We need a SCARA screwdriving cell for firms that assemble electronics and small appliances. They still drive M2 to M4 screws by hand and want one machine per bench position: a floor cabinet with the arm on its table and all the electrics inside. They already own screw presenters that set out one screw at a time, and some of their screws are stainless. We'd sell about 120 a year at a middle price.

It has to cover a 350 x 500 mm fixture, with room beside it for a 200 x 250 mm presenter. I want 80 mm of vertical stroke, repeatability of ±0.05 mm at the bit, 1.2 N m of tightening torque, at least 25 N of pressure on the screw, and one screw every 8 seconds including fetching it. The arm must carry 2 kg of the customer's extras beside its own screwdriver. The machine must stand in a bay 1,050 wide and 1,150 deep, stay under 2 m high with its signal lamp, weigh under 220 kg, roll into place and then stand firm on an uneven floor. Supply is 220 V single phase, 800 W, plus shop air at 0.5 MPa. An emergency stop must halt the arm and cut motor power, and nothing may drop. Operators will lean on the touch screen, so allow 100 N there. Customers fence the cell within their own line.

We have a general machine shop with lathes, mills, saws, sheet metal, welding and a small print room. Painting, plating, casting, moulding, grinding and circuit boards go to local suppliers, and we buy motion parts from catalogues.

The designer's answer:

**What the numbers ask of the arm**

±0.05 mm at a reach of about 600 mm is 17 seconds of arc at the shoulder, so backlash decides the gearing. The 8 second cycle sets the torque: a 100 degree swing from presenter to work must take about 1.3 s. The 2 kg of extras joins an estimated 3.3 kg of carriage and screwdriver, so 5.3 kg hangs at the end.

**Where the arm stands**

With the shoulder in the middle of a 900 mm table, a 500 mm fixture leaves two strips of 200, one of them partly taken by the buttons. I put the shoulder at the rear left, 245 left of centre and 565 behind the front edge. The fixture then starts 20 from the left edge and leaves one strip of 380 on the right for presenter and pendant.

Links of 320 and 285 reach 605. With the elbow folded to 158 degrees the bit comes to about 120 from the shoulder axis. A fixture that starts 125 in front of that axis has its furthest corner at √(475² + 315²) = 570.

At work the elbow stays on the right of the bit; only the parked arm, as the model shows it, has it on the left. The fixture's rear left corner lies 56 degrees left of straight ahead, and the first link then stands 60 to the right of it, so 4 right of straight ahead. Its travel to the left ends 3 degrees past straight ahead.

**Two joints without backlash**

A good planetary gearhead with 3 minutes of play would lose 0.5 mm at full reach. Both joints therefore use 50 to 1 strain-wave sets on closed-loop steppers, each with one crossed roller bearing.

- **Shoulder:** inertia with the arm stretched is 5.3 × 0.58² + 6.9 × 0.41² + 4.7 × 0.2² = 3.1 kg m², on estimated masses. The 1.3 s swing needs 4.5 rad/s², or 14 N m, and 18 when the elbow accelerates too. The joint gives 25 rated.
- **Elbow:** about 7 N m is needed in the same move, against 16 rated.
- **Shoulder bearing:** the arm's weight tilts it with 9.81 × (5.3 × 0.58 + 6.9 × 0.41 + 4.7 × 0.2) = 67 N m. Across the 64.3 mm roller circle that is 2 × 67 / 0.0643 = 2.1 kN, against a rating of 20.9 kN.

Absolute encoders keep the position without power, so neither joint has to home among fixtures. Rubber buffers on steel sleeves catch an overrun of about 7 J at the shoulder.

The first link is milled from 48 mm aluminium, with pockets that leave a 6 mm skin and a middle rib. Stress is about 5 MPa; the depth is there for stiffness.

**A slide that carries the whole screwdriver**

A ball-screw spline through the arm's end would also turn the tool, which the spindle already does. I use a 12 x 10 ball screw and two size 12 rails, with the carriage reaching round a fixed cover. The moving 5.3 kg weighs 52 N, and the drive gives 110 N. A ball screw runs back under load, so the motor has a spring brake: 0.4 N m × 2π / 0.01 m = 251 N of hold. A hold-to-run button on the head releases it.

**Picking and pressing**

A magnetic bit won't hold stainless screws, and blow feeding would replace the presenters that customers own. Vacuum through a spring-loaded sleeve suits both. The sleeve can back away up to 16 mm as it meets the work.

If the slide pressed directly, a screw could see the drive's 160 N peak plus the carriage's weight, about 200 N. The driver therefore floats 12 mm on its own short rail. Its weight and a spring press with an estimated 30 to 39 N. A 100 W servo with a 5 to 1 gearhead gives 1.4 N m. An acetal bush at the top of the nozzle guides the bit, and the nozzle is centred on the bit once and then locked.

**Cabinet, table and canopy**

The frame is welded 40 x 2 square tube with 1.5 mm panels and a 5 mm table. Under the arm lie a 10 mm steel bed and a 15 mm aluminium adapter plate, which spread the load into the frame. Four M16 feet level the cabinet. Wound up past 3 mm, they let it down on four castors.

The canopy overhangs its rear posts. Its weight plus 100 N on the screen makes about 93 N m a post, or 13 MPa in the 2 mm sheet. The post's thin foot would bend, so a 6 mm shoe passes the load to two M8 studs; the rear one takes about 1 kN.

**How it is made at 120 a year**

Patterns and dies would not pay at this number.

- **Sheet parts:** laser cut and folded at a radius of one thickness, with the larger curves rolled. Cabinet and canopy are coated as weldments.
- **Pedestal and joint housings:** turned from aluminium tube and bar, so their registers are round.
- **Link and slide parts:** milled from 6061 plate. Rails sit in seats with one datum shoulder and relief on the other side; the second Z rail is clear on both sides and follows the saddle.
- **Hubs, nozzle body, cap and sleeve:** turned steel.

Motors, gearing, bearings, rails, screw, chuck, PC, drives, supplies and air parts are bought.

**Leads that follow the arm**

A hollow shoulder would need a bigger reducer, because the motor's shaft fills this one. The shoulder's own lead rises through the table into the pedestal. The other leads and the air tube climb a riser behind it and arch through a 42 mm conduit to the elbow. A loop from a mast on the head serves the carriage; its servo lead rolls at a radius of 45, or 7.5 diameters, and is plugged so that it can be changed alone.

**Stopping**

The button works a two-channel safety relay. The drives brake first, and after 0.5 s two contactors in series cut motor power and close the slide's brake. The air valve hangs on the 24 V that a stop leaves on, and the controller leaves the ejector as it is, so a screw on the nozzle stays there. Halting the stretched arm from 120 degrees a second in 0.3 s takes 3.1 × 2.1 / 0.3 = 22 N m. With the elbow also at full speed it is about 31, above the shoulder's rated 25 but within its peak of 38.

**Assembly and service**

The cabinet is welded and coated, then the wired electrical plate goes in through the front. Each joint is built on the bench. Base, shoulder, first link and head follow upward, then leads, tool and canopy. The shoulder drive drops out downward through 110 mm openings, reached from the rear hatch. Bit, bush and sleeve come out below the nozzle without disturbing its centring.

**Check against the brief**

- **Fixture 350 x 500:** met; furthest corner at 570 of 605.
- **Presenter 200 x 250:** met, behind the pendant, where 240 x 450 is free between the fixture and the pendant's lead.
- **Stroke 80 mm:** met, 98.
- **Repeatability ±0.05 mm:** not met as drawn. The 4 mm bit has a 4.1 bush, so it can stray 0.05 to each side there and more at its tip, 81 lower. It needs a closer guide near the tip; the arm itself is to be tested.
- **Torque 1.2 N m:** met at 1.4, but only below 100 W / 1.4 N m = 71 rad/s, or 680 rpm. At the 1,000 rpm run-down the motor would give 0.95, so the controller slows the last two turns to 600 rpm, which costs 0.08 s.
- **Pressure 25 N:** met on estimate, 30 at least.
- **8 seconds a screw:** two swings of 1.3 s, four strokes of about 0.6 and 1.1 of driving make some 6; to be tested.
- **2 kg of extras:** met. Two M5 threads on each side of the carriage plate, 60 apart, take their brackets. Their centre may lie up to 100 to either side of the bit, but no further from the elbow than the bit. At 100 they twist the carriage with 2 × 9.81 × 0.1 = 2 N m, or 43 N across rails 46 apart that are rated at 3.72 kN each, and add 2 × 0.1² = 0.02 to the shoulder's 3.1 kg m². Their outline must be entered in the work zone.
- **Bay and height:** met while the work zone keeps the arm within the bay; 920 wide over the switch handle, or 952 with the driver's cover out on the left, of 1,050; 1,015 deep from screen to air gauge, of 1,150; 1,808 high, of 2,000.
- **Mass under 220 kg:** estimated at 190; to be weighed.
- **Rolling and levelling:** met on a smooth floor. Wound right up, the feet clear it by 11 mm, because their lock nuts are only 8 thick; full nuts of 15 would leave 4. On an uneven floor they can go down another 35 with full thread in their plates. The machine must still be lifted over sills that its 50 mm wheels can't climb.
- **800 W:** 11.8 A at 48 V and some 75 W at 24 V make about 640 W, or 730 at the inlet; peaks to be tested.
- **Air at 0.5 MPa:** the regulator takes up to 1 MPa; the vacuum at the nozzle is to be tested.
- **Stop, nothing drops:** met. The brake holds the slide, though only through the motor's belt. That runs 60 mm for 10 of stroke, so the slide's weight pulls it with 52 × 10 / 60 = 9 N, of about 100 that it may carry, and the brake can stay where it is. A stop that dumped the air would let a held screw fall, so air and ejector stay on. Even a tenth of the ejector's 0.8 bar on a 5.5 mm head holds 0.19 N, and an M3 x 8 screw weighs about 0.01. Stopping time is to be tested.
- **100 N on the screen:** met for strength, with 13 MPa in posts that yield at about 140, and 1,000 × 30 / (50 × 6² / 6) = 100 in shoes that yield at 235; sway to be tested.
- **Middle price:** not costed; the parts must be priced at 120 a year, and the buyer asked for a figure.

Weak spots, all of them open:

- The arm can reach the rear wall and past the table's left and front edges. Only the controller's work zone prevents it, and someone there could be struck. On the left even the zone must allow some 32: the driver's cover reaches √(41² + 31.5²) = 52 beyond the bit, and the fixture starts 20 from the edge. A shoulder free to swing left would reach 320 + 328 - 205 = 443 past the left edge. With its stop as far in as the fixture allows, and the buffer squeezed, about 175 is left there, and 85 at the front. The manual gives customers both figures, to which they add whatever their extras stick out beyond the screwdriver, for their fence to clear. With 175 out, the cell takes 1,095 of a 1,050 bay. Either a safety-rated monitor must hold the zone, or the buyer must say whether every fence can stand that far out.
- The bit stops 89 mm above the table, so fixtures must lift the work. The buyer has yet to say whether they and the presenters can; if not, the pedestal must be shorter.
- Of M2 to M4, only M3 is met; M2 and M4 are missed. Each needs its own sleeve, cap and bit, and M4 a wider bush and a stronger sleeve spring as well, all still to be designed. The hardest part to work out is how a sleeve round M4's 8 mm heads fits the nozzle's 10.2 bore.
- Some short dowel pairs in the head will need easing by hand, unless one hole of each pair becomes a slot, as in the base flange; that has to be drawn.

The model that follows has the M3 parts alone; release waits for the other two sets and the open points above.

design.py (build123d, millimetres) builds the pieces and their assembly, and ends with product, the parts list, where each made piece names the folder of its shop programs. Its other words: bodies: what moves as one, the first standing still; joins: how the copies of a body hold; joints: a tree, each at 0 in the pose drawn; stops: copies that meet at the end of a range; couples: gears, screws, belts and cables; springs: their two ends; cables: drawn only; order: each copy with the way it comes from, and how far; show: about six seconds of the product at work; yearly: how many are made in a year; spec: the ratings, loads, sizes and flows of such a product; drives: what moves each axis; tools: tool points with their payload; unit: two parts of one bought reducer or screw. Part 1 of 6:

FILE: design.py
"""SCARA screwdriving workcell: a cabinet with a canopy, a two-link arm, a Z slide and a vacuum screwdriver."""

import math
from functools import cache
from types import SimpleNamespace

from build123d import *


# ---- Shop standards

PITCH = {3: 0.5, 4: 0.7, 5: 0.8, 6: 1, 8: 1.25, 16: 2}  # ISO 261, coarse
CLEAR = {3: 3.4, 4: 4.5, 5: 5.5, 6: 6.6, 8: 9}  # ISO 273, medium
HEAD_ROOM = {3: 6.5, 4: 8, 5: 9.5, 6: 11, 8: 15}  # counterbores for ISO 4762
CLINCH_HOLE = {4: 5.4, 5: 6.4, 6: 8.7}
STANDOFF_HOLE = {3: 4.2, 4: 7.1}
STUD_HOLE = {5: 6.5, 6: 8, 8: 9.5}  # clears a weld stud's flange
WASHER = {5: (5.3, 10, 1), 6: (6.4, 12, 1.6), 8: (8.4, 16, 1.6)}  # ISO 7089: bore, outside, thickness
SHEET = 1.5  # panels and covers, bent at a radius of one thickness
LEAD_IN = 0.5
PLAY = 0.04  # taken off a spigot
SHIM = 0.2  # nominal; each shim is picked to suit the measured bearing
SEAT, DOWEL_L, DOWEL_DEEP = 1, 12, 7  # depth of a milled seat; a dowel stands half in each piece, and its blind hole
# Every screw, set screw and lock nut of the arm and the tool is set with medium threadlocker, but not the nozzle's cap; socket cap screws are class 12.9.

UP = (Align.CENTER, Align.CENTER, Align.MIN)
DOWN = (Align.CENTER, Align.CENTER, Align.MAX)
CUT = Mode.SUBTRACT
PX, NX, PY, NY, PZ, NZ = (1, 0, 0), (-1, 0, 0), (0, 1, 0), (0, -1, 0), (0, 0, 1), (0, 0, -1)
SIDES = (-1, 1)


def polar(radius, angle):
    return radius * math.cos(math.radians(angle)), radius * math.sin(math.radians(angle))


def circle_of(count, pcd, start=0):
    return [polar(pcd / 2, start + k * 360 / count) for k in range(count)]


def corners(width, height, x=0, y=0):
    return [(x + i * width / 2, y + j * height / 2) for i in SIDES for j in SIDES]


def stand(origin, x_dir, z_dir):
    return Location(Plane(origin, x_dir=x_dir, z_dir=z_dir))


def facing(way, points):
    """Seats for holes and their screws: at each point, with z out of the work along way."""
    return [Location(Plane(point, z_dir=way)) for point in points]


def on_top(z, points):
    return facing(PZ, [(x, y, z) for x, y in points])


def below(z, points):
    return facing(NZ, [(x, y, z) for x, y in points])


def sunk(seats, depth):
    return [seat * Pos(0, 0, -depth) for seat in seats]


def raised(seats, height):
    return sunk(seats, -height)


def behind(seats, depth):
    """The same seats seen from the far side of the work."""
    return [seat * Pos(0, 0, -depth) * Rot(180, 0, 0) for seat in seats]


# ---- Cabinet

WIDTH = 900
DEPTH = 900
BOTTOM_Z = 80
TABLE_Z = 680
TABLE_T = 5
TUBE, TUBE_WALL, TUBE_R = 40, 2, 4  # frame of square tube
FRAME_X = WIDTH / 2 - SHEET - TUBE / 2
FRAME_YS = (SHEET + TUBE / 2, DEPTH - SHEET - TUBE / 2)
FRAME_Z0, FRAME_Z1 = BOTTOM_Z + SHEET, TABLE_Z - TABLE_T
RAIL_L = 2 * FRAME_X - TUBE
RAIL_ZS = (FRAME_Z0 + TUBE / 2, FRAME_Z1 - TUBE / 2)
CROSS_Y = 470  # crossmembers under the arm
PLATE_POST_X = 330
PANEL_H = FRAME_Z1 - BOTTOM_Z
PANEL_RETURN = 20
OPENING_W, OPENING_H = 800, 500
OPENING_Z = (BOTTOM_Z + TABLE_Z) / 2
BED_T, BED_X1 = 10, -60
FOOT_X, FOOT_Y = 389, 58
FOOT_PLATE_W, FOOT_PLATE_L, FOOT_PLATE_T = 96, 195, 10
FOOT_PLATE_X = WIDTH / 2 - 2 - FOOT_PLATE_W / 2
FOOT_D, FOOT_PAD = 92, 8
CASTOR_Y, CASTOR_H = 160, 67
CASTOR_HOLES = corners(48, 48)

FRONT = Location(Plane((0, 0, OPENING_Z), x_dir=PX, z_dir=NY))  # door and front panel: x right, y up, z out
REAR = Location(Plane((0, DEPTH, OPENING_Z), x_dir=NX, z_dir=PY))
HATCH_X, HATCH_W, HATCH_H = 80, 480, 450  # service opening at the rear
HATCH_SCREWS = [(HATCH_X + i * (HATCH_W / 2 + 12), j * (HATCH_H / 2 + 12)) for i in (-1, 0, 1) for j in (-1, 0, 1) if i or j]
FAN_AT, FAN_PITCH = (-295, 140), 105
FAN_HOLES = corners(FAN_PITCH, FAN_PITCH, *FAN_AT)
INLET_AT = (-345, -170)
INLET_HOLES = [(INLET_AT[0] + s * 20, INLET_AT[1]) for s in SIDES]
AIR_SET_AT, AIR_WAY_AT = (-250, -60), (-340, -20)
AIR_SET_HOLES = [(AIR_SET_AT[0] + s * 15, AIR_SET_AT[1]) for s in SIDES]
PANEL_EARTHS, COVER_EARTH = [(-290, -200), (-250, -200)], (-120, -190)  # the first takes the incoming earth alone
SOCKET_WAY_AT, LEAD_GLAND = (385, 200), 12  # for the presenter socket's lead
MAIN_SWITCH_Y, MAIN_SWITCH_Z = 130, 395
BUTTON_HOLE = 22.3  # IEC 60947-5-1

DOOR_GAP, DOOR_DEEP = 2, 20
DOOR_W, DOOR_H = OPENING_W - 2 * DOOR_GAP, OPENING_H - 2 * DOOR_GAP
DOOR_OPEN = 100
PIVOT_X, PIVOT_Y = DOOR_W / 2 - 10, 10  # concealed hinges
HINGE_YS = (-170, 170)
HINGE_DOOR_STUDS = [(-26, s * 12) for s in SIDES]  # from the pivot
HINGE_POST_Y, HINGE_POST_PITCH = 31, 40
LOCK_AT, LOCK_L = (-347, 85), 25
LATCH_AT, LATCH_W, LATCH_H = (-347, 5), 26, 106
LATCH_PIVOT, LATCH_POP = 33, 35  # the lever swings out of its housing, then turns the tongue
STRIKE_W, STRIKE_H, STRIKE_T = 30, 110, 4  # leaves cam and tongue 1 for welding and coating
STRIKE_Y = (LOCK_AT[1] + LATCH_AT[1] + LATCH_PIVOT) / 2
VENT_D, VENT_PITCH, VENT_ROW, VENT_COLUMNS, VENT_ROWS, VENT_Y = 4, 9.4, 8.2, 54, 7, -168

# ---- Uprights, rear wall and canopy

CANOPY_Z, CANOPY_H, CANOPY_R = 1460, 135, 40
CANOPY_LIP, CANOPY_SKIRT = 40, 25
UPRIGHT_T, UPRIGHT_Y = 2, 770
UPRIGHT_H = CANOPY_Z + CANOPY_H - SHEET - TABLE_Z
UPRIGHT_DEEP = DEPTH - SHEET - UPRIGHT_Y
UPRIGHT_FOOT, UPRIGHT_BACK = 44, 40  # flanges
GUSSET_L, GUSSET_H = 330, 70
UPRIGHT_STUD_X, UPRIGHT_STUD_YS = 418, (795, 872)
SHOE_L, SHOE_T = 116, 6  # carries the canopy's overhang from the post to the studs
WALL_SCREW_X, WALL_SCREW_ZS = 419, (760, 1150, 1540)
LINER_STANDOFF, LINER_MID, LINER_H = 20, 460, 902
LINER_SCREWS = [(16, LINER_MID + (k - 2.5) * 170) for k in range(6)] + [(108, LINER_MID + s * 310) for s in SIDES]  # from the upright's front edge and the table
WALL_FOOT_W, WALL_FOOT = 720, 65
WALL_FOOT_SCREWS = [(80, 848), (345, 848)]
WINDOW_W, WINDOW_H, WINDOW_Z, WINDOW_LAP, WINDOW_T = 300, 140, 1332, 18, 3
WINDOW_SCREWS = corners(WINDOW_W + 18, WINDOW_H + 18)
SOCKET_X, SOCKET_Z, SOCKET_THREAD = -385, 716, 28
BUNDLE_X, BUNDLE_Y, TIE_ZS = 419, 828, (750, 950, 1090, 1230, 1360, 1495)
SPARE_MOUNT_AT = (330, 1275)
BUNDLE_WAY, BUNDLE_WAY_D = (381, 815), 25
PC_W, PC_H, PC_T, PC_Z = 385, 245, 50, 1411
PC_GLASS, PC_DISPLAY = (361, 216), (323, 180)
VESA, VESA_Z = 75, 1400  # VESA MIS-D 75, M4
BRACKET_T, BRACKET_HALF = 3, [(55, -115), (150, -25), (150, 70)]  # heights from the canopy's lower edge
BRACKET_STUDS = [(s * x, z) for s in SIDES for x, z in ((45, 62), (135, 62), (135, 16))]
PC_WAY, ROOF_TIE_YS = (95, 110), (620, 260)
AERIALS = [(101, -22, -48), (136, -22, 35)]  # x, y and lean
AERIAL_L, AERIAL_STEP = 140, 82
LAMP_AT, LAMP_WAY_D = (318, 90), 12
LAMP_SCREWS = circle_of(3, 36, 90)

# ---- On the table

BOX_X, BOX_Y, BOX_W, BOX_L, BOX_H = 402, 20, 94, 165, 93
BOX_KNEE, BOX_SLOPE, BOX_FOOT = 24, 36, 18
BOX_TILT = math.degrees(math.atan2(BOX_H - BOX_KNEE, BOX_SLOPE))
BOX_FACE = Pos(0, 0, BOX_KNEE) * Rot(BOX_TILT, 0, 0)  # the sloping face: y up the slope
STOP_AT, RESET_AT, RESET_HOLE = (21, 38), (-26, 33), 19.2
BOX_SCREWS = [(s * 28, y) for s in SIDES for y in (-10, BOX_L + 10)]
BOX_PORTS, PORT_W, PORT_L = [(0, 62 + k * 38) for k in range(3)], 24, 12
BOX_WAY = (385, 130)
PENDANT_AT, PENDANT_TURN = (201, 213), 3
PENDANT_WAY = (325, 528)
FIXTURE_HOLES = [(-219, 92), (-219, 328), (-85, 391), (-41, 391), (295, 552)]  # M5, for the work fixture and the screw presenter
FIXTURE_PIN = (230, 643)

# ---- Arm

J1_X, J1_Y, J1_ANGLE = -245, 565, -41
LINK1_L, LINK2_L = 320, 285
J1_MID, J1_SWING = -20, 73  # middle of the swing from +x: at one end the first link stands 25 off riser and wall, at the other 7 degrees beyond what the fixture's rear left corner asks, with the elbow on the right
# The arm reaches further than the rear wall stands, and past the table's left and front edges; the controller's work zone keeps the head inside them, but for some 32 of the driver's cover on the left.
# Shoulder and elbow have absolute encoders, so the zone holds from power-up; only the Z slide homes, straight up.
J2_SWING = 158
Z_UP, Z_DOWN = 3, 95
ADAPTER, ADAPTER_T, ADAPTER_X, ADAPTER_Y = 340, 15, 10, 85  # its middle, from the shoulder axis
ADAPTER_BOLTS = corners(300, 280, ADAPTER_X, ADAPTER_Y)
RATING_PLATE, RATING_AT = (55, 95, 0.8), (125, 0)
FLANGE_W, FLANGE_FRONT, FLANGE_REAR, FLANGE_T = 180, 82, 213, 16
FLANGE_Z = TABLE_Z + ADAPTER_T
FLANGE_BOLTS = [(s * 80, y) for s in SIDES for y in (-40, 50, 140)]
FLANGE_DOWEL_D, FLANGE_DOWELS = 6, [(s * 80, 95) for s in SIDES]  # ISO 2338 m6
FLANGE_SLOT_W, FLANGE_SLOT_L = FLANGE_DOWEL_D + PLAY, 8  # the first dowel locates the flange; the second clocks it, in a slot that points at the first
MOTOR_WAY_D = 110  # the shoulder's motor and flange drop out through it
RISER_WAY_D, RISER_GROMMET, RISER_GROMMET_ROOM = 35, (40, 32), 46
PEDESTAL_D, PEDESTAL_WALL, PEDESTAL_TOP_Z, PEDESTAL_SEAT, PEDESTAL_BLEND = 150, 12, 868, 2, 4
DECK_T, DECK_SPIGOT, DECK_SPIGOT_D = 20, 3, 127
PEDESTAL_Z = FLANGE_Z + FLANGE_T - PEDESTAL_SEAT
PEDESTAL_L = PEDESTAL_TOP_Z - DECK_T - PEDESTAL_Z
PEDESTAL_SCREWS = circle_of(6, 138, 30)
RISER_Y, RISER_D, RISER_WALL, RISER_TOP_Z = 170, 45, 2, 1146
RISER_FOOT_D, RISER_FOOT_T, RISER_SOCKET_D, RISER_FOOT_H = 76, 8, 55, 50
RISER_FOOT_SCREWS = circle_of(4, 65, 45)
RISER_SET_ZS = (20, 40)
COUPLER_D, COUPLER_SETS = 53, [Rot(0, 0, angle) * Pos(0, 0, -8) * Rot(0, 90, 0) for angle in (45, 135)]  # set screws at the rear
CONDUIT_D, GLAND_D, GLAND_H, GLAND_THREAD, GLAND_BORE = 42, 50, 36, 40, 34
GLAND_SEAT, GRIP_RIBS = 16, 12  # the conduit's end in the gland; ribs round gland and coupler
ARM_LEADS = {"elbow": (6, (-4, 7)), "z": (6, (2, -10)), "air": (6, (2, -3.3)), "signal": (5, (2, 3.3)), "servo": (6, (2, 10))}  # diameter and place in the conduit
LINK1_W, LINK1_T, LINK1_WEB = 104, 48, 16
LINK1_WELL_D, LINK1_CAP_D, LINK1_CAP_T = 78, 98, 3
LINK1_CAP_SCREWS = circle_of(4, 87, 45)
LINK1_POCKET, LINK1_POCKET_W, LINK1_POCKET_DEEP, LINK1_RIB = (84, 256), 39, 42, 10
LINK1_COVER, LINK1_COVER_SINK = (184, 96), 4
LINK1_MID = sum(LINK1_POCKET) / 2
LINK1_COVER_SCREWS = [(LINK1_MID + k * 75, 0) for k in (-1, 0, 1)]
# End stops: a steel sleeve on each side of the joint, and a buffer of 90 Shore A round one of them; reach is the angle between the sleeves as the buffer touches.
# Squeezed by two fifths, the buffers take up the arm at full speed and load, 7 J at the shoulder and 2 J at the elbow
J1_STOP = SimpleNamespace(r=63, d=20, h=13, m=8, sink=8.5, tap=13.5, buffer_t=12, buffer_rs=(55, 77), reach=31, turn=20)
J2_STOP = SimpleNamespace(r=57, d=15, h=7, m=6, tap=12, buffer_t=6, buffer_rs=(46, 68), reach=180 - J2_SWING - 0.5)
J1_STOPS, J1_DOG = [polar(J1_STOP.r, J1_MID + J1_STOP.turn + s * (J1_SWING + 1 + J1_STOP.reach)) for s in SIDES], [polar(J1_STOP.r, J1_STOP.turn)]
J2_STOPS, J2_DOG = [(LINK1_L - J2_STOP.r, 0)], [(J2_STOP.r, 0)]
SENSOR_L, SENSOR_PITCH = 26, 0.5

# The two strain-wave joints, with z = 0 on the housing's outer face and +z toward the output
MOTOR_S, MOTOR_PITCH, MOTOR_PILOT, MOTOR_SHAFT, MOTOR_SHAFT_L, MOTOR_EAR = 57, 47.14, 38.1, 8, 21, 5  # NEMA 23
MOTOR_HOLES = corners(MOTOR_PITCH, MOTOR_PITCH)
ENCODER_D, ENCODER_L, ENCODER_SOCKET_X = 40, 15, 24
PLUG_BODY, PLUG_NOSE, PLUG_KEY, PLUG_BOOT = (18, 10, 10), (12, 6, 5), 2, 5  # hybrid plug of a motor lead
PLUG_LATCH, PLUG_BARB = (4, 0.7), 0.4
PILOT_DEEP, INPUT_SEAL = 2, (MOTOR_SHAFT, 15, 3)
# The wave generator sits on the motor's own shaft, and its Oldham hub takes up the pilot's run-out. The key carries the torque; two set screws pass its thrust,
# 60 N at most, to the motor's locked front bearing. Levels are from the motor's face
CAM_HUB_Z, CAM_SET_Z, CAM_SET_L = 7, 9.5, 4
CAM_SETS = [Rot(0, 0, angle) * Pos(0, 0, CAM_SET_Z) * Rot(0, 90, 0) for angle in (90, 0)]  # the first bears on the key
CAM_TURN, CAM_WAY, CAM_WAY_TAP = 22.5, 5, 6  # at this angle a key reaches them through two plugged holes in the motor flange
FLANGE_FLOOR, FLANGE_WELL_D, FLANGE_WELL_Z, SEAL_SHOULDER_D = 13, 24, 6, 12
KEY_W, KEY_L, KEY_SUNK = 2, 14, 1.2  # DIN 6885 A
SPLINE_SEAT, O_RING, RATIO = 4, 1.5, 50
DISC_T, DISC_GAP = 6, 0.3  # the gap is wider than the bearing's width can stray, and the disc stays flat over it at 2.5 kN a screw
HUB_NOSE = DISC_T + 1


class Joint(SimpleNamespace):
    """The sizes of one joint, and the levels and screw circles that follow from them."""

    __hash__ = object.__hash__

    def __init__(self, **sizes):
        super().__init__(**sizes)
        self.output = self.deck + self.ring_h + 1
        self.seal_z = self.deck + self.ring_h - self.seal[2] - LEAD_IN
        self.bearing_z = -self.sink - self.bearing[2]
        self.cup_z = self.bearing_z - HUB_NOSE
        self.spline_z = self.cup_z - self.cup_l
        self.end_z = self.spline_z - SPLINE_SEAT
        self.motor_z = self.spline_z - self.cam_z
        self.boss_t = round(0.084 * self.teeth_d, 1)
        self.ring_screws = circle_of(8, self.ring_pcd, 22.5)
        self.link_screws = circle_of(self.link_n, self.link_pcd)
        self.dowel = [polar(self.link_pcd / 2, 180 / self.link_n)]
        self.cup_screws = circle_of(self.cup_n, self.cup_pcd)
        self.disc_screws = circle_of(self.cup_n, self.disc_pcd, 180 / self.cup_n)
        self.spline_screws = circle_of(12, self.spline_pcd, 15)
        self.flange_screws = circle_of(4, self.flange_pcd)
        self.cam_ways = [Rot(0, 0, CAM_TURN) * seat for seat in raised(CAM_SETS, self.body_d / 2)]


SHOULDER = Joint(bearing=(50, 80, 13), roller_d=64.3, sink=2, deck=0, ring_gap=0.3, ring_shim=0, ring_d=104, ring_h=13, ring_pcd=92, ring_bore=68, seal=(58, 72, 8), nose_d=32, disc_pcd=44, body_d=100,
                 spline_d=70, spline_w=7.5, spline_pcd=62, teeth_d=50.8, cup_l=21.3, boss_d=32, boss_bore=16, cup_n=8, cup_pcd=24, cam_hub_d=21,
                 link_m=5, link_n=8, link_pcd=44, pilot_d=30, flange_pcd=86, motor_l=80, cam_z=24)
ELBOW = Joint(bearing=(40, 65, 10), roller_d=52, sink=1, deck=6, ring_gap=0, ring_shim=SHIM, ring_d=88, ring_h=7, ring_pcd=75, ring_bore=53, seal=(45, 55, 7), nose_d=26.5, disc_pcd=34.5, body_d=84,
              spline_d=60, spline_w=6.5, spline_pcd=54, teeth_d=43.2, cup_l=21.4, boss_d=27.2, boss_bore=11, cup_n=6, cup_pcd=19, cam_hub_d=18,
              link_m=4, link_n=6, link_pcd=33, pilot_d=22, flange_pcd=74, motor_l=56, cam_z=23)
LINK1_Z = PEDESTAL_TOP_Z + SHOULDER.output
HEAD_Z = LINK1_Z + LINK1_T + ELBOW.output - ELBOW.deck

# The head is sized from one datum: x along the second link from the elbow axis, z from the chassis' underside.
HEAD_HALF, CHASSIS_T, CHASSIS_X1 = 46.5, 12, 174
COVER_HALF = HEAD_HALF + SHEET
ELBOW_H, SEAM_X, KNEE_X, CROWN_X, CROWN_R, COVER_X1 = 155, 46, 55, 73, 14, 164.5
TOP_BLOCK_X0, TOP_BLOCK_Z0, TOP_BLOCK_Z1 = 106, 250, 262
HEAD_H = TOP_BLOCK_Z1 + SHEET
COVER_SCREWS = [(82, 6), (158, 6), (158, 256)]
BACK_HALF, BACK_FOOT_X, BACK_SCREWS = HEAD_HALF - 0.3, 32, [(166, s * 34) for s in SIDES]  # the back stays on and carries the wiring; the sides come off
ELBOW_COVER_SEATS = [Rot(0, 0, 180 + s * 30) * Pos(0, 0, 3.5) * Rot(0, 90, 0) for s in SIDES]
NOSE_R = HEAD_HALF - 0.1
SLOPE = math.degrees(math.atan2(HEAD_H - ELBOW_H, CROWN_X - KNEE_X))
SLOPE_FACE = Pos(KNEE_X, 0, ELBOW_H) * Rot(0, -SLOPE, 0)  # the head cover's back: x up the slope
RELEASE_AT, RELEASE_HOLE, PLUG_AT, PLUG_HOLE = (75, -20), 16.2, (56, 18), (10, 22)
BULKHEAD_AT, HEAD_WAY, HEAD_WAY_D = (97, -34), (95, 4), 12
SERVO_PORT_AT, SERVO_PORT_THREAD, SERVO_PORT_RISE, SERVO_PLUG_L = (96, 34), 16, 16, 20  # the loop to the carriage plugs in here
HEAD_TIES, HEAD_TIE_RISE = {"air": (22, BULKHEAD_AT[1]), "signal": (22, 12), "servo": (22, SERVO_PORT_AT[1]), "upper": (78, 14)}, 6  # inside the back, they keep the leads off the ball nut
PILLARS, PILLAR_D = [(38, s * 36) for s in SIDES], 8
PILLAR_L = ELBOW_H - 2 * SHEET - CHASSIS_T
Z_PLATE_X0, Z_PLATE_X1 = 142, 153
Z_RAIL_X, Z_SEAT_Z0 = Z_PLATE_X1 - SEAT, 62  # both rails lie in seats milled in one set-up
Z_PLATE_MID = (Z_PLATE_X0 + Z_PLATE_X1) / 2
Z_PLATE_FOOT = [(Z_PLATE_MID, y) for y in (-30, 0, 30)]
Z_PLATE_HEAD = [(Z_PLATE_MID, s * 30) for s in SIDES]
Z_FOOT_DOWELS, Z_HEAD_DOWELS = ([(Z_PLATE_MID, s * y) for s in SIDES] for y in (15, 20))
Z_SLOT_W, Z_SLOT = 18, (86, 232)
RIB_Y, RIB_T, RIB_X0, RIB_H = 40, 8, 58, 180
RIB_FOOT_XS, RIB_BACK_ZS = (72, 120), (60, 170)
SLIDE_FOOT_H = 38
SLIDE_FOOT_SCREWS = [(163, s * 12) for s in SIDES]
SLIDE_COVER_HALF, SLIDE_COVER_T = 37, 10
SLIDE_COVER_SCREWS = [(s * 25, z) for s in SIDES for z in (25, 256)]
GUIDE_W, GUIDE_H, GUIDE_PITCH = 12, 8, 25  # miniature profile rail 12, long block
BLOCK_H, BLOCK_W, BLOCK_L = 13, 27, 45.4
BLOCK_HOLES = corners(20, 20)
GUIDE_RELIEF = 0.2  # on each side of a seat that locates nothing
Z_RAIL_Y, Z_RAIL_L, Z_RAIL_Z = 23, 175, 156
SCREW_X, SCREW_D, SCREW_LEAD, JOURNAL_D, SCREW_END_D = 121, 12, 10, 8, 6  # ball screw
THRUST, TOP_BEARING = (JOURNAL_D, 22, 7), (SCREW_END_D, 19, 6)  # 708 and 626
THRUST_Z, THRUST_BLOCK_X0, THRUST_BLOCK_HALF, THRUST_BLOCK_H = 45, 102, 24, 17
THRUST_BLOCK_SCREWS = [(s * 11, THRUST_Z + THRUST_BLOCK_H / 2) for s in SIDES]
THRUST_BLOCK_DOWELS = [(s * 19, THRUST_Z + THRUST_BLOCK_H - 4) for s in SIDES]
SCREW_Z0, SCREW_Z1 = THRUST_Z + 2 * THRUST[2], TOP_BLOCK_Z0 + 1
MOTOR_PLATE_T, MOTOR_PLATE_X0 = 4, 50
MOTOR_PLATE_SCREWS = corners(26, 38, SCREW_X)
BELT_PITCH, BELT_W, BELT_TEETH, PULLEY_TEETH = 3, 9, 52, 20  # HTD 3M
BELT_SPAN = (BELT_TEETH - PULLEY_TEETH) * BELT_PITCH / 2
PULLEY_Z, PULLEY_HUB, PULLEY_FACE, PULLEY_RIM = 39, 7.5, 10.3, 1.2
PULLEY_L = PULLEY_HUB + PULLEY_FACE + 2 * PULLEY_RIM
PULLEY_R = PULLEY_TEETH * BELT_PITCH / (2 * math.pi) - 0.38
SHAFT_FLAT = 0.5
Z_MOTOR_X, Z_MOTOR_S, Z_MOTOR_PILOT, Z_MOTOR_SHAFT, Z_MOTOR_L, BRAKE_L = SCREW_X - BELT_SPAN, 42, 22, 5, 48, 26  # NEMA 17
Z_MOTOR_HOLES = corners(31, 31)
Z_MOTOR_SLIDE = (-1.5, 6.5)  # out to tension the belt, in to pass it over the pulleys' rims
BELT_WINDOW_X, BELT_WINDOW, BELT_COVER, BELT_COVER_SINK = 101, (66, 38), (72, 58), 3.5  # under the chassis
BELT_COVER_SCREWS = [(BELT_WINDOW_X, s * 24.5) for s in SIDES]
KEY_WAY_D = 7  # lets a key reach the motor's two far screws
Z_SENSOR = (33, 225)
BUFFER_D, BUFFER_H = 24, 20
MAST_X0, MAST_X1, MAST_HALF, MAST_Z1 = 132, 150, 15, 355  # mast, spine and loop pass under the conduit when the elbow folds
MAST_SCREWS = [((MAST_X0 + MAST_X1) / 2, s * 8) for s in SIDES]
EJECTOR_Y, EJECTOR_Z, EJECTOR_SCREWS = -18, 312, [(-11, z) for z in (303, 321)]
# The loop to the carriage is a bundle of three, clipped to the mast and tied to the spine
LOOP_D, LOOP_R, LOOP_Y = 10, 43, 1
LOOP_LEADS = {"servo": (6, 2, 0), "vacuum": (4, -3, 0), "switch": (2.5, -1.8, -3.2)}  # diameter, and place outward and along y
LOOP_CLIP_Z, LOOP_CLIP_W, LOOP_CLIP_FOOT, LOOP_TIE_Z, LOOP_TIE_W, STRAP_T = 303, 8, 10, 347, 4.8, 1
LOOP_X = MAST_X1 + STRAP_T + LOOP_D / 2 + LOOP_R
LOOP_CLIP_SCREW = [(LOOP_Y + LOOP_CLIP_FOOT, LOOP_CLIP_Z)]

CARRIAGE_Z = 207
NUT_D, NUT_L, NUT_FLANGE_D, NUT_FLANGE_T, NUT_FLAT = 24, 40, 40, 10, 30
NUT_HOLES = circle_of(4, 32, 45)
NIPPLE_Y = 0.5 - NUT_FLANGE_D / 2  # with the slide up and the near side plate off, a grease gun reaches it over the rib
NUT_BLOCK_H, NUT_BLOCK_L, NUT_BLOCK_W, NUT_ARM_W = 26, 32, 42, 14
NUT_Z = CARRIAGE_Z - NUT_BLOCK_H / 2
NUT_ARM_SCREWS = [(0, CARRIAGE_Z + s * 7) for s in SIDES]
SADDLE_X0, SADDLE_T, SADDLE_H, WING_T = Z_RAIL_X + BLOCK_H, 8, 54, 10
CARRIAGE_X0, CARRIAGE_X1, CARRIAGE_ZS = 187, 203, (174, 250)
EXTRAS_HOLES = [((CARRIAGE_X0 + CARRIAGE_X1) / 2, CARRIAGE_Z + z) for z in (-26, 34)]  # M5, on each side of the carriage plate, for the customer's extras
WING_SCREWS = corners(2 * COVER_HALF - WING_T, 32, 0, CARRIAGE_Z)
WING_DOWELS = [(s * (COVER_HALF - WING_T / 2), CARRIAGE_Z) for s in SIDES]
SADDLE_SCREWS = [(s * Z_RAIL_Y + y, CARRIAGE_Z + z) for s in SIDES for y, z in BLOCK_HOLES]
SPINE_T, SPINE_HALF, SPINE_ZS = 10, 12, (47, MAST_Z1)
SPINE_X0 = CARRIAGE_X1 - SPINE_T
SPINE_SCREWS = [(0, z) for z in (188, 236)]
TOOL_PLATE_T, TOOL_PLATE_HALF, TOOL_PLATE_ZS = 11, 24, (158, 261)
TOOL_PLATE_X1 = CARRIAGE_X1 + TOOL_PLATE_T
TOOL_PLATE_Y, TOOL_PLATE_MID, FLOAT_RAIL_X = 18, 212, TOOL_PLATE_X1 - SEAT
TOOL_PLATE_SCREWS = corners(2 * TOOL_PLATE_Y, 52, 0, TOOL_PLATE_MID)
TOOL_PLATE_DOWELS = [(s * TOOL_PLATE_Y, TOOL_PLATE_MID) for s in SIDES]
FLOAT_RAIL_L, FLOAT_RAIL_Z, FLOAT_BLOCK_Z, FLOAT = 100, 208, 189, 12
DRIVER_SLIDE_X0, DRIVER_SLIDE_T, DRIVER_SLIDE_HALF, DRIVER_SLIDE_Z1 = FLOAT_RAIL_X + BLOCK_H - SEAT, 16, 17, 225
DRIVER_SLIDE_X1 = DRIVER_SLIDE_X0 + DRIVER_SLIDE_T
DRIVER_SLIDE_SCREWS = [(y, FLOAT_BLOCK_Z + z) for y, z in BLOCK_HOLES]
FLOAT_X = (DRIVER_SLIDE_X0 + SEAT + DRIVER_SLIDE_X1) / 2
FLOAT_SPRING = SimpleNamespace(wire=0.9, outer=8.5, coils=19, free=51, fitted=TOOL_PLATE_ZS[1] - DRIVER_SLIDE_Z1)
SPRING_SEAT_T, SPRING_SEAT_HALF = 4, 10
SPRING_SEAT_SCREWS = [(CARRIAGE_X1 + TOOL_PLATE_T / 2, s * 5) for s in SIDES]
SHELF_X0, SHELF_Z0, SHELF_Z1, SHELF_HALF = DRIVER_SLIDE_X1 - SEAT, 130, 146, 30
SHELF_SCREWS = [(s * 8, (SHELF_Z0 + SHELF_Z1) / 2) for s in SIDES]
HOOD_X0, HOOD_X1, HOOD_Z1 = 247, 326, 260
HOOD_SCREWS = [(x, 138) for x in (263, 298)]
HOOD_SPACER, HOOD_WAY, HOOD_WAY_D = (257, 202), (259, 21), 10
SERVO_SOCKET_AT = (13, 216)  # y and z on the motor's rear face, just behind the lid
HOOD_SLOT_FROM, HOOD_SLOT_RUN, HOOD_SLOT_PITCH, HOOD_SLOT_W = (264, 250), (46, -38), 12, 2
GEARHEAD_S, GEARHEAD_L, GEARHEAD_PILOT, SERVO_S, SERVO_L, SPINDLE_D = 42, 38, 26, 40, 68, 8
GEARHEAD_HOLES = circle_of(4, 35, 45)
COUPLING_D, COUPLING_Z0, COUPLING_L, COUPLING_SET_ZS = 24, 106, 22, (5, 17)
CHUCK_ZS, CHUCK_NOSE_D, CHUCK_NOSE_Z = (57, 103), 15, 37
BIT_HEX, BIT_D, BIT_L, BIT_TOP = 6.35, 4, 150, 76  # ISO 1173 E6.3
NOZZLE_ARM_HALF, NOZZLE_ARM_ZS, NOZZLE_ARM_TOP, NOZZLE_LEG_XS, NOZZLE_ARM_X1 = 11, (-1, 12), 81, (210, 226), 298
NOZZLE_ARM_SCREWS, NOZZLE_ARM_DOWELS = [(0, z) for z in (56, 72)], [(-7, 51), (7, 77)]
# The nozzle floats 0.75 each way in the arm's eye: the bit centres it by its bush, and then the nut locks it. z from the arm's underside
NOZZLE_EYE_D, NOZZLE_EYE_T, NOZZLE_EYE_X0, NOZZLE_NUT = 15.5, 9, 270, (19, 4)
NOZZLE_D, NOZZLE_L, NOZZLE_THREAD, NOZZLE_PORT_Z, NOZZLE_FLAT = 21, 19, 14, -8, 9.7
NOZZLE_TOP, NOZZLE_ROOF, NOZZLE_SHOULDER, NOZZLE_BORE = 13.5, 9, 3, 10.2
NOZZLE_SPANNER, NOZZLE_SPANNER_L = 19, 8  # flats on body and cap
# The bush guides the bit and closes the vacuum chamber; the sleeve's spring holds it up, with 5.4 N against 3 N of suction. Its seat is wider than the bit's hexagon:
# with the cap off, sleeve, spring, bush and bit come out downward, and the nozzle stays centred and piped
BUSH_D, BUSH_PLAY, BUSH_BORE, BUSH_L, BUSH_FLANGE_D, BUSH_FLANGE_T = 8, 0.02, 4.1, 6, 10, 1
BUSH_Z = NOZZLE_ROOF - BUSH_FLANGE_T
NOZZLE_CAP_L, NOZZLE_CAP_THREAD, NOZZLE_CAP_LAND = 15, 7, 12
SLEEVE_D, SLEEVE_PLAY, SLEEVE_TIP_D, SLEEVE_BORE, SLEEVE_L, SLEEVE_NOSE, SLEEVE_COLLAR_D, SLEEVE_COLLAR = 8, 0.03, 7, 5, 55, 18, 9.8, 1
SLEEVE_TRAVEL = FLOAT + 4  # the bit lies 4 inside the sleeve, and backs away by the float
SLEEVE_MOUTH_D, SLEEVE_MOUTH_L, SLEEVE_CONE_D = 5.7, 3, 6.4  # takes the head of an M3 screw; sleeve, cap and bit are change parts
SLEEVE_Z = NOZZLE_ARM_ZS[0] - NOZZLE_L - NOZZLE_CAP_L + NOZZLE_CAP_LAND
SLEEVE_SPRING = SimpleNamespace(wire=0.7, outer=9.5, coils=12, free=47, fitted=NOZZLE_ARM_ZS[0] + BUSH_Z - SLEEVE_Z - SLEEVE_COLLAR)  # 5.4 N, against 4 N of suction
SWITCH_ZS, SWITCH_SCREWS = (291, 352), [(0, z) for z in (305, 338)]
FILTER_AT, FILTER_ZS, FILTER_SCREWS = (211, -24), (89, 150), [(0, z) for z in (106, 122)]

# ---- Electrical plate, with x right, y up and z toward the door

PLATE_W, PLATE_H, PLATE_T = 720, 440, 2
PLATE = Location(Plane((0, CROSS_Y - TUBE / 2 - PLATE_T, OPENING_Z), x_dir=PX, z_dir=NY))
PLATE_STUDS = corners(2 * PLATE_POST_X, 360)
DIN_Y, DIN_X, DIN_L = 150, -105, 440  # EN 60715, 35 x 7.5
DIN_SCREWS = [(DIN_X + k * 190, DIN_Y) for k in (-1, 0, 1)]
DIN_UNITS = {"breaker": (-300, 36, 84, 68, 2), "contactor": (-255, 45, 78, 84, 5), "relay": (-160, 45, 99, 105, 6),
             "terminals": (-104, 62, 48, 40, 10), "controller": (12, 160, 100, 50, 16)}  # x, width, height, depth, poles
CONTACTOR_XS = [DIN_UNITS["contactor"][0] + k * (DIN_UNITS["contactor"][1] + 2) for k in range(2)]
DUCT_Y, DUCT_L, DUCT_W, DUCT_H = 70, 620, 30, 40
DUCT_SCREWS = [(k * 290, DUCT_Y) for k in (-1, 0, 1)]
MOTOR_SUPPLY = SimpleNamespace(at=(-240, -90), size=(124, 225, 41), holes=corners(50, 150), m=4)
LOGIC_SUPPLY = SimpleNamespace(at=(-115, -57), size=(97, 159, 30), holes=corners(77, 117), m=3)
MAINS_FILTER = SimpleNamespace(places=[(-25, -15)], size=(50, 64, 30))
DUMP_VALVE = SimpleNamespace(places=[(-25, -150)], size=(22, 66, 35))
STEPPER_DRIVE = SimpleNamespace(places=[(50 + k * 55, -50) for k in range(3)], size=(34, 100, 76), socket_z=50)
SERVO_DRIVE = SimpleNamespace(places=[(235, -60)], size=(45, 125, 100), socket_z=50)
BRAKE_CHOPPER = SimpleNamespace(places=[(300, -50)], size=(40, 80, 30))
EAR = 7  # screws of these units, beyond each end
UNIT_SCREWS = [(x, y + s * (unit.size[1] / 2 + EAR)) for unit in (MAINS_FILTER, DUMP_VALVE, STEPPER_DRIVE, SERVO_DRIVE, BRAKE_CHOPPER) for x, y in unit.places for s in SIDES]
BOARD_AT, BOARD_W, BOARD_H, BOARD_T, BOARD_STANDOFF = (215, 150), 130, 80, 1.6, 10
BOARD_HOLES, BOARD_R = corners(BOARD_W - 10, BOARD_H - 10), 3
BOARD_PLUGS = {"supply": -45, "controller": -5, "contactors": 35, "safety relay": -45, "arm": 0, "lamp": 45}  # x along the lower edge (the first three) and the upper edge
PLATE_NUTS = DIN_SCREWS + DUCT_SCREWS + UNIT_SCREWS
PENDANT_CLIP_AT = (130, 150)  # takes a pull on the pendant's lead
EARTH_AT = (290, -190)
DOOR_EARTH_AT = (330, -100)


# ---- Features


def block(xs, ys, zs, mode=Mode.ADD):
    with Locations((min(xs), min(ys), min(zs))):
        Box(abs(xs[1] - xs[0]), abs(ys[1] - ys[0]), abs(zs[1] - zs[0]), align=Align.MIN, mode=mode)


def both(half, middle=0):
    return middle - half, middle + half


def rod(d, z0, z1, at=((0, 0),), mode=Mode.ADD):
    with Locations(*[(x, y, min(z0, z1)) for x, y in at]):
        Cylinder(d / 2, abs(z1 - z0), align=UP, mode=mode)


def hexagon(across, z0, z1, mode=Mode.ADD):
    with BuildSketch(Plane.XY.offset(z0)) as section:
        RegularPolygon(across / 2, 6, major_radius=False)
    extrude(section.sketch, amount=z1 - z0, mode=mode)


def pad(width, length, radius, z0, z1, at=((0, 0),), mode=Mode.ADD):
    with BuildSketch(Plane.XY.offset(z0)) as section:
        with Locations(*at):
            RectangleRounded(width, length, radius)
    extrude(section.sketch, amount=z1 - z0, dir=PZ, mode=mode)


def slab(points, thickness, plane=Plane.XY, mode=Mode.ADD):
    """An outline of corners (x, y) or (x, y, radius), extruded along the plane's normal."""
    with BuildSketch(plane) as outline:
        with BuildLine():
            Polyline(*[p[:2] for p in points], close=True)
        make_face()
        for x, y, radius in (p for p in points if len(p) == 3):
            fillet(outline.vertices().sort_by_distance((x, y, 0))[0], radius)
    extrude(outline.sketch, amount=thickness, dir=plane.z_dir, mode=mode)


def spin(points, mode=Mode.ADD):
    """A half section of corners (r, z) or (r, z, chamfer), revolved about z."""
    path = []
    for before, point, after in zip(points[-1:] + points, points, points[1:] + points):
        corner = Vector(point[:2])
        path += [corner + (Vector(p[:2]) - corner).normalized() * point[2] for p in (before, after)] if len(point) == 3 else [corner]
    with BuildSketch(Plane.XZ) as section:
        with BuildLine():
            Polyline(*path, close=True)
        make_face()
    revolve(section.sketch, Axis.Z, mode=mode)


def flange(start, end, height, t=SHEET, way=1):
    """A right-angle bend off the flat's edge from start to end, with the flat on its left; way -1 folds toward -z."""
    along = Vector(end) - Vector(start)
    out = Vector(along.Y, -along.X).normalized()
    with BuildSketch(Plane(Vector(start), x_dir=out, z_dir=out.cross(Vector(0, 0, way)))) as section:
        with BuildLine():
            RadiusArc((0, 0), (2 * t, 2 * t), -2 * t)
            Polyline((2 * t, 2 * t), (2 * t, height), (t, height), (t, 2 * t))
            RadiusArc((t, 2 * t), (0, t), t)
            Line((0, t), (0, 0))
        make_face()
    extrude(section.sketch, amount=along.length, dir=along.normalized())


def strip(points, width, plane, t=SHEET):
    """Sheet bent along a path of corners (x, y) or (x, y, inner radius); the metal lies to the right of the path."""
    at = [Vector(p[:2]) for p in points]
    rights = [Vector(b.Y - a.Y, a.X - b.X).normalized() for a, b in zip(at, at[1:])]
    near, far = [], []
    for point, corner, a, b in zip(points, at, rights[:1] + rights, rights + rights[-1:]):
        other, turn = corner + (a + b) * (t / (1 + a.dot(b))), a.cross(b).Z
        inner = point[2] if len(point) == 3 else t
        near.append((corner.X, corner.Y, inner + t * (turn < 0))[:3 if abs(turn) > 1e-6 else 2])
        far.append((other.X, other.Y, inner + t * (turn > 0))[:3 if abs(turn) > 1e-6 else 2])
    slab(near + far[::-1], width, plane.offset(-width / 2))


def drill(seats, d, depth):
    with Locations(*seats):
        Cylinder(d / 2, depth, align=DOWN, mode=CUT)


def drill_blind(seats, d, depth):
    """A hole that ends in the point of a 118 degree drill."""
    drill(seats, d, depth)
    with Locations(*sunk(seats, depth)):
        Cone(0, d / 2, d / 2 * math.tan(math.radians(31)), align=DOWN, mode=CUT)


def tap_blind(seats, m, depth):
    drill(seats, m, depth)
    drill_blind(seats, round(m - PITCH[m], 1), depth + 3 * PITCH[m])


def ream_blind(seats, d, depth):
    drill(seats, d, depth)
    drill_blind(seats, d - 0.2, depth + 1)


def counterbore(seats, m, sink, depth):
    drill(seats, CLEAR[m], depth)
    drill(seats, HEAD_ROOM[m], sink)


def countersink(seats, m, depth):
    """For ISO 10642."""
    drill(seats, CLEAR[m], depth)
    with Locations(*seats):
        Cone(CLEAR[m] / 2, 1.12 * m, 1.12 * m - CLEAR[m] / 2, align=DOWN, mode=CUT)


def bore(seats, d, depth):
    """A seat with its lead-in."""
    drill(seats, d, depth)
    with Locations(*seats):
        Cone(d / 2, d / 2 + LEAD_IN, LEAD_IN, align=DOWN, mode=CUT)


def at_x(x, points, way=PX):
    return facing(way, [(x, y, z) for y, z in points])


def at_y(y, points, way=PY):
    return facing(way, [(x, y, z) for x, z in points])


def shifted(points, x, y):
    return [(a + x, b + y) for a, b in points]


def guide_holes(length):
    count = int(length // GUIDE_PITCH)
    return [(k - (count - 1) / 2) * GUIDE_PITCH for k in range(count)]


# ---- Cabinet: made pieces


def square_tube(length):
    pad(TUBE, TUBE, TUBE_R, -length / 2, length / 2)
    pad(TUBE - 2 * TUBE_WALL, TUBE - 2 * TUBE_WALL, TUBE_R - TUBE_WALL, -length / 2, length / 2, mode=CUT)
    drill(at_y(TUBE / 2, [(0, 0)]), 4, TUBE_WALL)  # vent for welding


def make_frame_post():
    with BuildPart() as post:
        square_tube(FRAME_Z1 - FRAME_Z0)
    return post.part


def make_frame_rail():
    with BuildPart() as rail:
        square_tube(RAIL_L)
    return rail.part


def make_plate_post():
    with BuildPart() as post:
        square_tube(FRAME_Z1 - FRAME_Z0 - 2 * TUBE)
    return post.part


def make_floor_pan():
    with BuildPart() as floor:
        pad(WIDTH - 2 * SHEET, DEPTH - 2 * SHEET, TUBE_R, 0, SHEET)
        drill(on_top(SHEET, corners(2 * FOOT_X, DEPTH - 2 * FOOT_Y)), 20, SHEET)
    return floor.part


def make_foot_plate():
    """Origin on the foot's stem; turned over, it serves the other side."""
    middle = FOOT_PLATE_X - FOOT_X
    with BuildPart() as plate:
        pad(FOOT_PLATE_W, FOOT_PLATE_L, 5, *both(FOOT_PLATE_T / 2), at=[(middle, 2 - FOOT_Y + FOOT_PLATE_L / 2)])
        drill(on_top(FOOT_PLATE_T / 2, [(0, 0)]), 16, FOOT_PLATE_T)
        drill(on_top(FOOT_PLATE_T / 2, shifted(CASTOR_HOLES, middle, CASTOR_Y - FOOT_Y)), 6, FOOT_PLATE_T)
    return plate.part


def end_panel():
    x, (y0, y1) = WIDTH / 2 - 2 * SHEET, (BOTTOM_Z - OPENING_Z, FRAME_Z1 - OPENING_Z)
    block(both(x), (y0, y1), (-SHEET, 0))
    flange((x, y0), (x, y1), PANEL_RETURN, way=-1)
    flange((-x, y1), (-x, y0), PANEL_RETURN, way=-1)


def make_front_panel():
    with BuildPart() as panel:
        end_panel()
        pad(OPENING_W, OPENING_H, 1, -SHEET, 0, mode=CUT)
    return panel.part

def make_rear_panel():
    with BuildPart() as panel:
        end_panel()
        pad(HATCH_W, HATCH_H, 10, -SHEET, 0, at=[(HATCH_X, 0)], mode=CUT)
        drill(on_top(0, HATCH_SCREWS), CLINCH_HOLE[5], SHEET)
        with BuildSketch():  # finger guard of the fan
            for y in range(-50, 51, 10):
                with Locations((FAN_AT[0], FAN_AT[1] + y)):
                    SlotOverall(round(2 * math.sqrt(57**2 - y**2)), 6)
            with Locations(INLET_AT):
                RectangleRounded(27.5, 47.5, 1)  # IEC 60320 C14 module
        extrude(amount=-SHEET, mode=CUT)
        drill(on_top(0, FAN_HOLES + AIR_SET_HOLES), CLEAR[4], SHEET)
        drill(on_top(0, INLET_HOLES), CLEAR[3], SHEET)
        drill(on_top(0, [AIR_WAY_AT]), 12, SHEET)
        drill(on_top(0, [SOCKET_WAY_AT]), LEAD_GLAND + 0.3, SHEET)
        drill(on_top(0, PANEL_EARTHS), 5, SHEET)
    return panel.part


def make_rear_cover():
    with BuildPart() as cover:
        pad(HATCH_W + 44, HATCH_H + 44, 8, 0, SHEET)
        drill(on_top(SHEET, shifted(HATCH_SCREWS, -HATCH_X, 0)), CLEAR[5], SHEET)
        drill(on_top(SHEET, shifted([COVER_EARTH], -HATCH_X, 0)), 5, SHEET)
    return cover.part


def make_left_panel():
    with BuildPart() as panel:
        Box(DEPTH - 2 * PANEL_RETURN, PANEL_H, SHEET, align=UP)
    return panel.part


def make_right_panel():
    with BuildPart() as panel:
        add(make_left_panel())
        drill(on_top(SHEET, [(MAIN_SWITCH_Y - DEPTH / 2, MAIN_SWITCH_Z - BOTTOM_Z - PANEL_H / 2)]), BUTTON_HOLE, SHEET)
    return panel.part


def arm_cable_ways(z, depth, riser_d=RISER_GROMMET_ROOM, x=0, y=0):
    drill(on_top(z, [(x, y)]), MOTOR_WAY_D, depth)
    drill(on_top(z, [(x, y + RISER_Y)]), riser_d, depth)


def make_table_top():
    """Origin at the middle of the front edge, on top."""
    with BuildPart() as top:
        pad(WIDTH, DEPTH, 2 * SHEET, -TABLE_T, 0, at=[(0, DEPTH / 2)])
        arm_cable_ways(0, TABLE_T, RISER_GROMMET[0], J1_X, J1_Y)
        drill(on_top(0, shifted(ADAPTER_BOLTS, J1_X, J1_Y)), 10, TABLE_T)
        drill(on_top(0, [BUNDLE_WAY, BOX_WAY, PENDANT_WAY]), BUNDLE_WAY_D, TABLE_T)
        drill(on_top(0, FIXTURE_HOLES + [FIXTURE_PIN] + WALL_FOOT_SCREWS), 5, TABLE_T)
        drill(on_top(0, shifted(BOX_SCREWS, BOX_X, BOX_Y)), 4, TABLE_T)
    return top.part


def make_arm_bed():
    """Origin on the shoulder axis; it fills the left part of the bay behind the crossmember."""
    x0, x1, y0, y1 = -RAIL_L / 2 - J1_X, BED_X1 - J1_X, CROSS_Y + TUBE / 2 - J1_Y, FRAME_YS[1] - TUBE / 2 - J1_Y
    with BuildPart() as bed:
        slab([(x0, y0, 6), (x1, y0, 6), (x1, y1, 6), (x0, y1, 6)], -BED_T)
        arm_cable_ways(0, BED_T)
        drill(on_top(0, ADAPTER_BOLTS), 8, BED_T)
    return bed.part


def make_door_strike():
    with BuildPart() as strike:
        slab([(0, -STRIKE_H / 2), (STRIKE_W, -STRIKE_H / 2, 8), (STRIKE_W, STRIKE_H / 2, 8), (0, STRIKE_H / 2)], STRIKE_T)
    return strike.part


def make_door():
    x, y = DOOR_W / 2 - 2 * SHEET, DOOR_H / 2 - 2 * SHEET
    vents = [((column - (VENT_COLUMNS - 0.5) / 2 + (row + 1) % 2 / 2) * VENT_PITCH, VENT_Y + (row - (VENT_ROWS - 1) / 2) * VENT_ROW)
             for row in range(VENT_ROWS) for column in range(VENT_COLUMNS)]
    with BuildPart() as door:
        block(both(x), both(y), (-SHEET, 0))
        flange((-x + 1, -y), (x - 1, -y), DOOR_DEEP, way=-1)
        flange((x, -y + 1), (x, y - 1), DOOR_DEEP, way=-1)
        flange((x - 1, y), (-x + 1, y), DOOR_DEEP, way=-1)
        flange((-x, y - 1), (-x, -y + 1), DOOR_DEEP, way=-1)
        for at in HINGE_YS:  # the hinges' arms swing through the flange
            block((x, DOOR_W / 2), both(9, at), (-DOOR_DEEP, -5), CUT)
        with BuildSketch():
            with Locations(LOCK_AT):  # double-D hole of a 19 mm cam lock
                Circle(9.6)
                Rectangle(20, 16.2, mode=Mode.INTERSECT)
            with Locations(LATCH_AT):
                RectangleRounded(LATCH_W - 4.6, LATCH_H - 9.6, 1)
        extrude(amount=-SHEET, mode=CUT)
        drill(on_top(0, vents), VENT_D, SHEET)
    return door.part


def make_electrical_plate():
    with BuildPart() as plate:
        pad(PLATE_W, PLATE_H, 8, -PLATE_T, 0)
        drill(on_top(0, PLATE_STUDS), STUD_HOLE[6], PLATE_T)
        drill(on_top(0, PLATE_NUTS), CLINCH_HOLE[4], PLATE_T)
        drill(on_top(0, [PENDANT_CLIP_AT]), CLEAR[3], PLATE_T)
        for supply in (MOTOR_SUPPLY, LOGIC_SUPPLY):
            drill(on_top(0, shifted(supply.holes, *supply.at)), CLEAR[supply.m], PLATE_T)
        drill(on_top(0, shifted(BOARD_HOLES, *BOARD_AT)), STANDOFF_HOLE[3], PLATE_T)
        drill(on_top(0, [EARTH_AT]), 5, PLATE_T)
    return plate.part


def make_io_board():
    with BuildPart() as board:
        pad(BOARD_W, BOARD_H, BOARD_R, 0, BOARD_T)
        drill(on_top(BOARD_T, BOARD_HOLES), 3.2, BOARD_T)
    return board.part


# ---- Uprights, canopy and button box: made pieces


@cache
def make_left_upright():
    """Post, gusset and the canopy's cheek in one; x from the post's front edge to the rear, y up from the table, z toward the middle."""
    t, b = UPRIGHT_T, 2 * UPRIGHT_T
    x0, x1, cheek = SHEET - UPRIGHT_Y, UPRIGHT_DEEP - b, CANOPY_Z + SHEET - TABLE_Z
    with BuildPart() as upright:
        slab([(0, b), (x1, b), (x1, UPRIGHT_H), (x0, UPRIGHT_H, CANOPY_R - SHEET), (x0, cheek, SHEET), (-GUSSET_L, cheek), (0, cheek - GUSSET_H)], t)
        flange((0, b), (x1 - 2, b), UPRIGHT_FOOT, t)
        flange((x1, b + 2), (x1, UPRIGHT_H - 2), UPRIGHT_BACK, t)
        drill(on_top(t, LINER_SCREWS), STANDOFF_HOLE[4], t)
        drill(at_y(t, [(y - UPRIGHT_Y, WIDTH / 2 - UPRIGHT_STUD_X) for y in UPRIGHT_STUD_YS]), STUD_HOLE[8], t)
        drill(at_x(UPRIGHT_DEEP, [(z - TABLE_Z, WIDTH / 2 - WALL_SCREW_X) for z in WALL_SCREW_ZS]), CLINCH_HOLE[5], t)
    return upright.part


def make_right_upright():
    with BuildPart() as upright:
        add(mirror(make_left_upright(), Plane.XY, mode=Mode.PRIVATE))
    return upright.part


def make_upright_shoe():
    """Origin between the studs, x toward the post; turned round, it serves the other side."""
    width, middle = UPRIGHT_FOOT - 2 * UPRIGHT_T, sum(UPRIGHT_STUD_YS) / 2
    with BuildPart() as shoe:
        pad(width, SHOE_L, 3, 0, SHOE_T, at=[(WIDTH / 2 - UPRIGHT_FOOT + width / 2 - UPRIGHT_STUD_X, 0)])
        drill(on_top(SHOE_T, [(0, y - middle) for y in UPRIGHT_STUD_YS]), STUD_HOLE[8], SHOE_T)
    return shoe.part


def make_upright_liner():
    """Closes the post; z = 0 lies on the standoffs. Turned end for end, it serves the other side."""
    with BuildPart() as liner:
        strip([(0, UPRIGHT_T + 0.3 - LINER_STANDOFF), (0, SHEET), (UPRIGHT_DEEP - 5, SHEET)], LINER_H, Plane.XZ)
        drill(on_top(SHEET, shifted(LINER_SCREWS, 0, -LINER_MID)), CLEAR[4], SHEET)
    return liner.part


def make_rear_wall():
    """x right, y up from the table, z toward the front."""
    x, y0 = WIDTH / 2 - 2 * UPRIGHT_T, 2 * SHEET
    with BuildPart() as wall:
        block(both(x), (y0, UPRIGHT_H - CANOPY_SKIRT + 1), (0, SHEET))
        flange((-WALL_FOOT_W / 2, y0), (WALL_FOOT_W / 2, y0), WALL_FOOT)
        pad(WINDOW_W, WINDOW_H, 10, 0, SHEET, at=[(0, WINDOW_Z - TABLE_Z)], mode=CUT)
        drill(on_top(SHEET, shifted(WINDOW_SCREWS, 0, WINDOW_Z - TABLE_Z)), CLINCH_HOLE[4], SHEET)
        drill(on_top(SHEET, [(s * WALL_SCREW_X, z - TABLE_Z) for s in SIDES for z in WALL_SCREW_ZS]), CLEAR[5], SHEET)
        drill(on_top(SHEET, [(SOCKET_X, SOCKET_Z - TABLE_Z)]), SOCKET_THREAD + 0.4, SHEET)
        drill(at_y(SHEET, [(x, DEPTH - y) for x, y in WALL_FOOT_SCREWS]), CLEAR[5], SHEET)
    return wall.part


def make_window():
    with BuildPart() as window:
        pad(WINDOW_W + 2 * WINDOW_LAP, WINDOW_H + 2 * WINDOW_LAP, 3, 0, WINDOW_T)
        drill(on_top(WINDOW_T, WINDOW_SCREWS), 5, WINDOW_T)
    return window.part
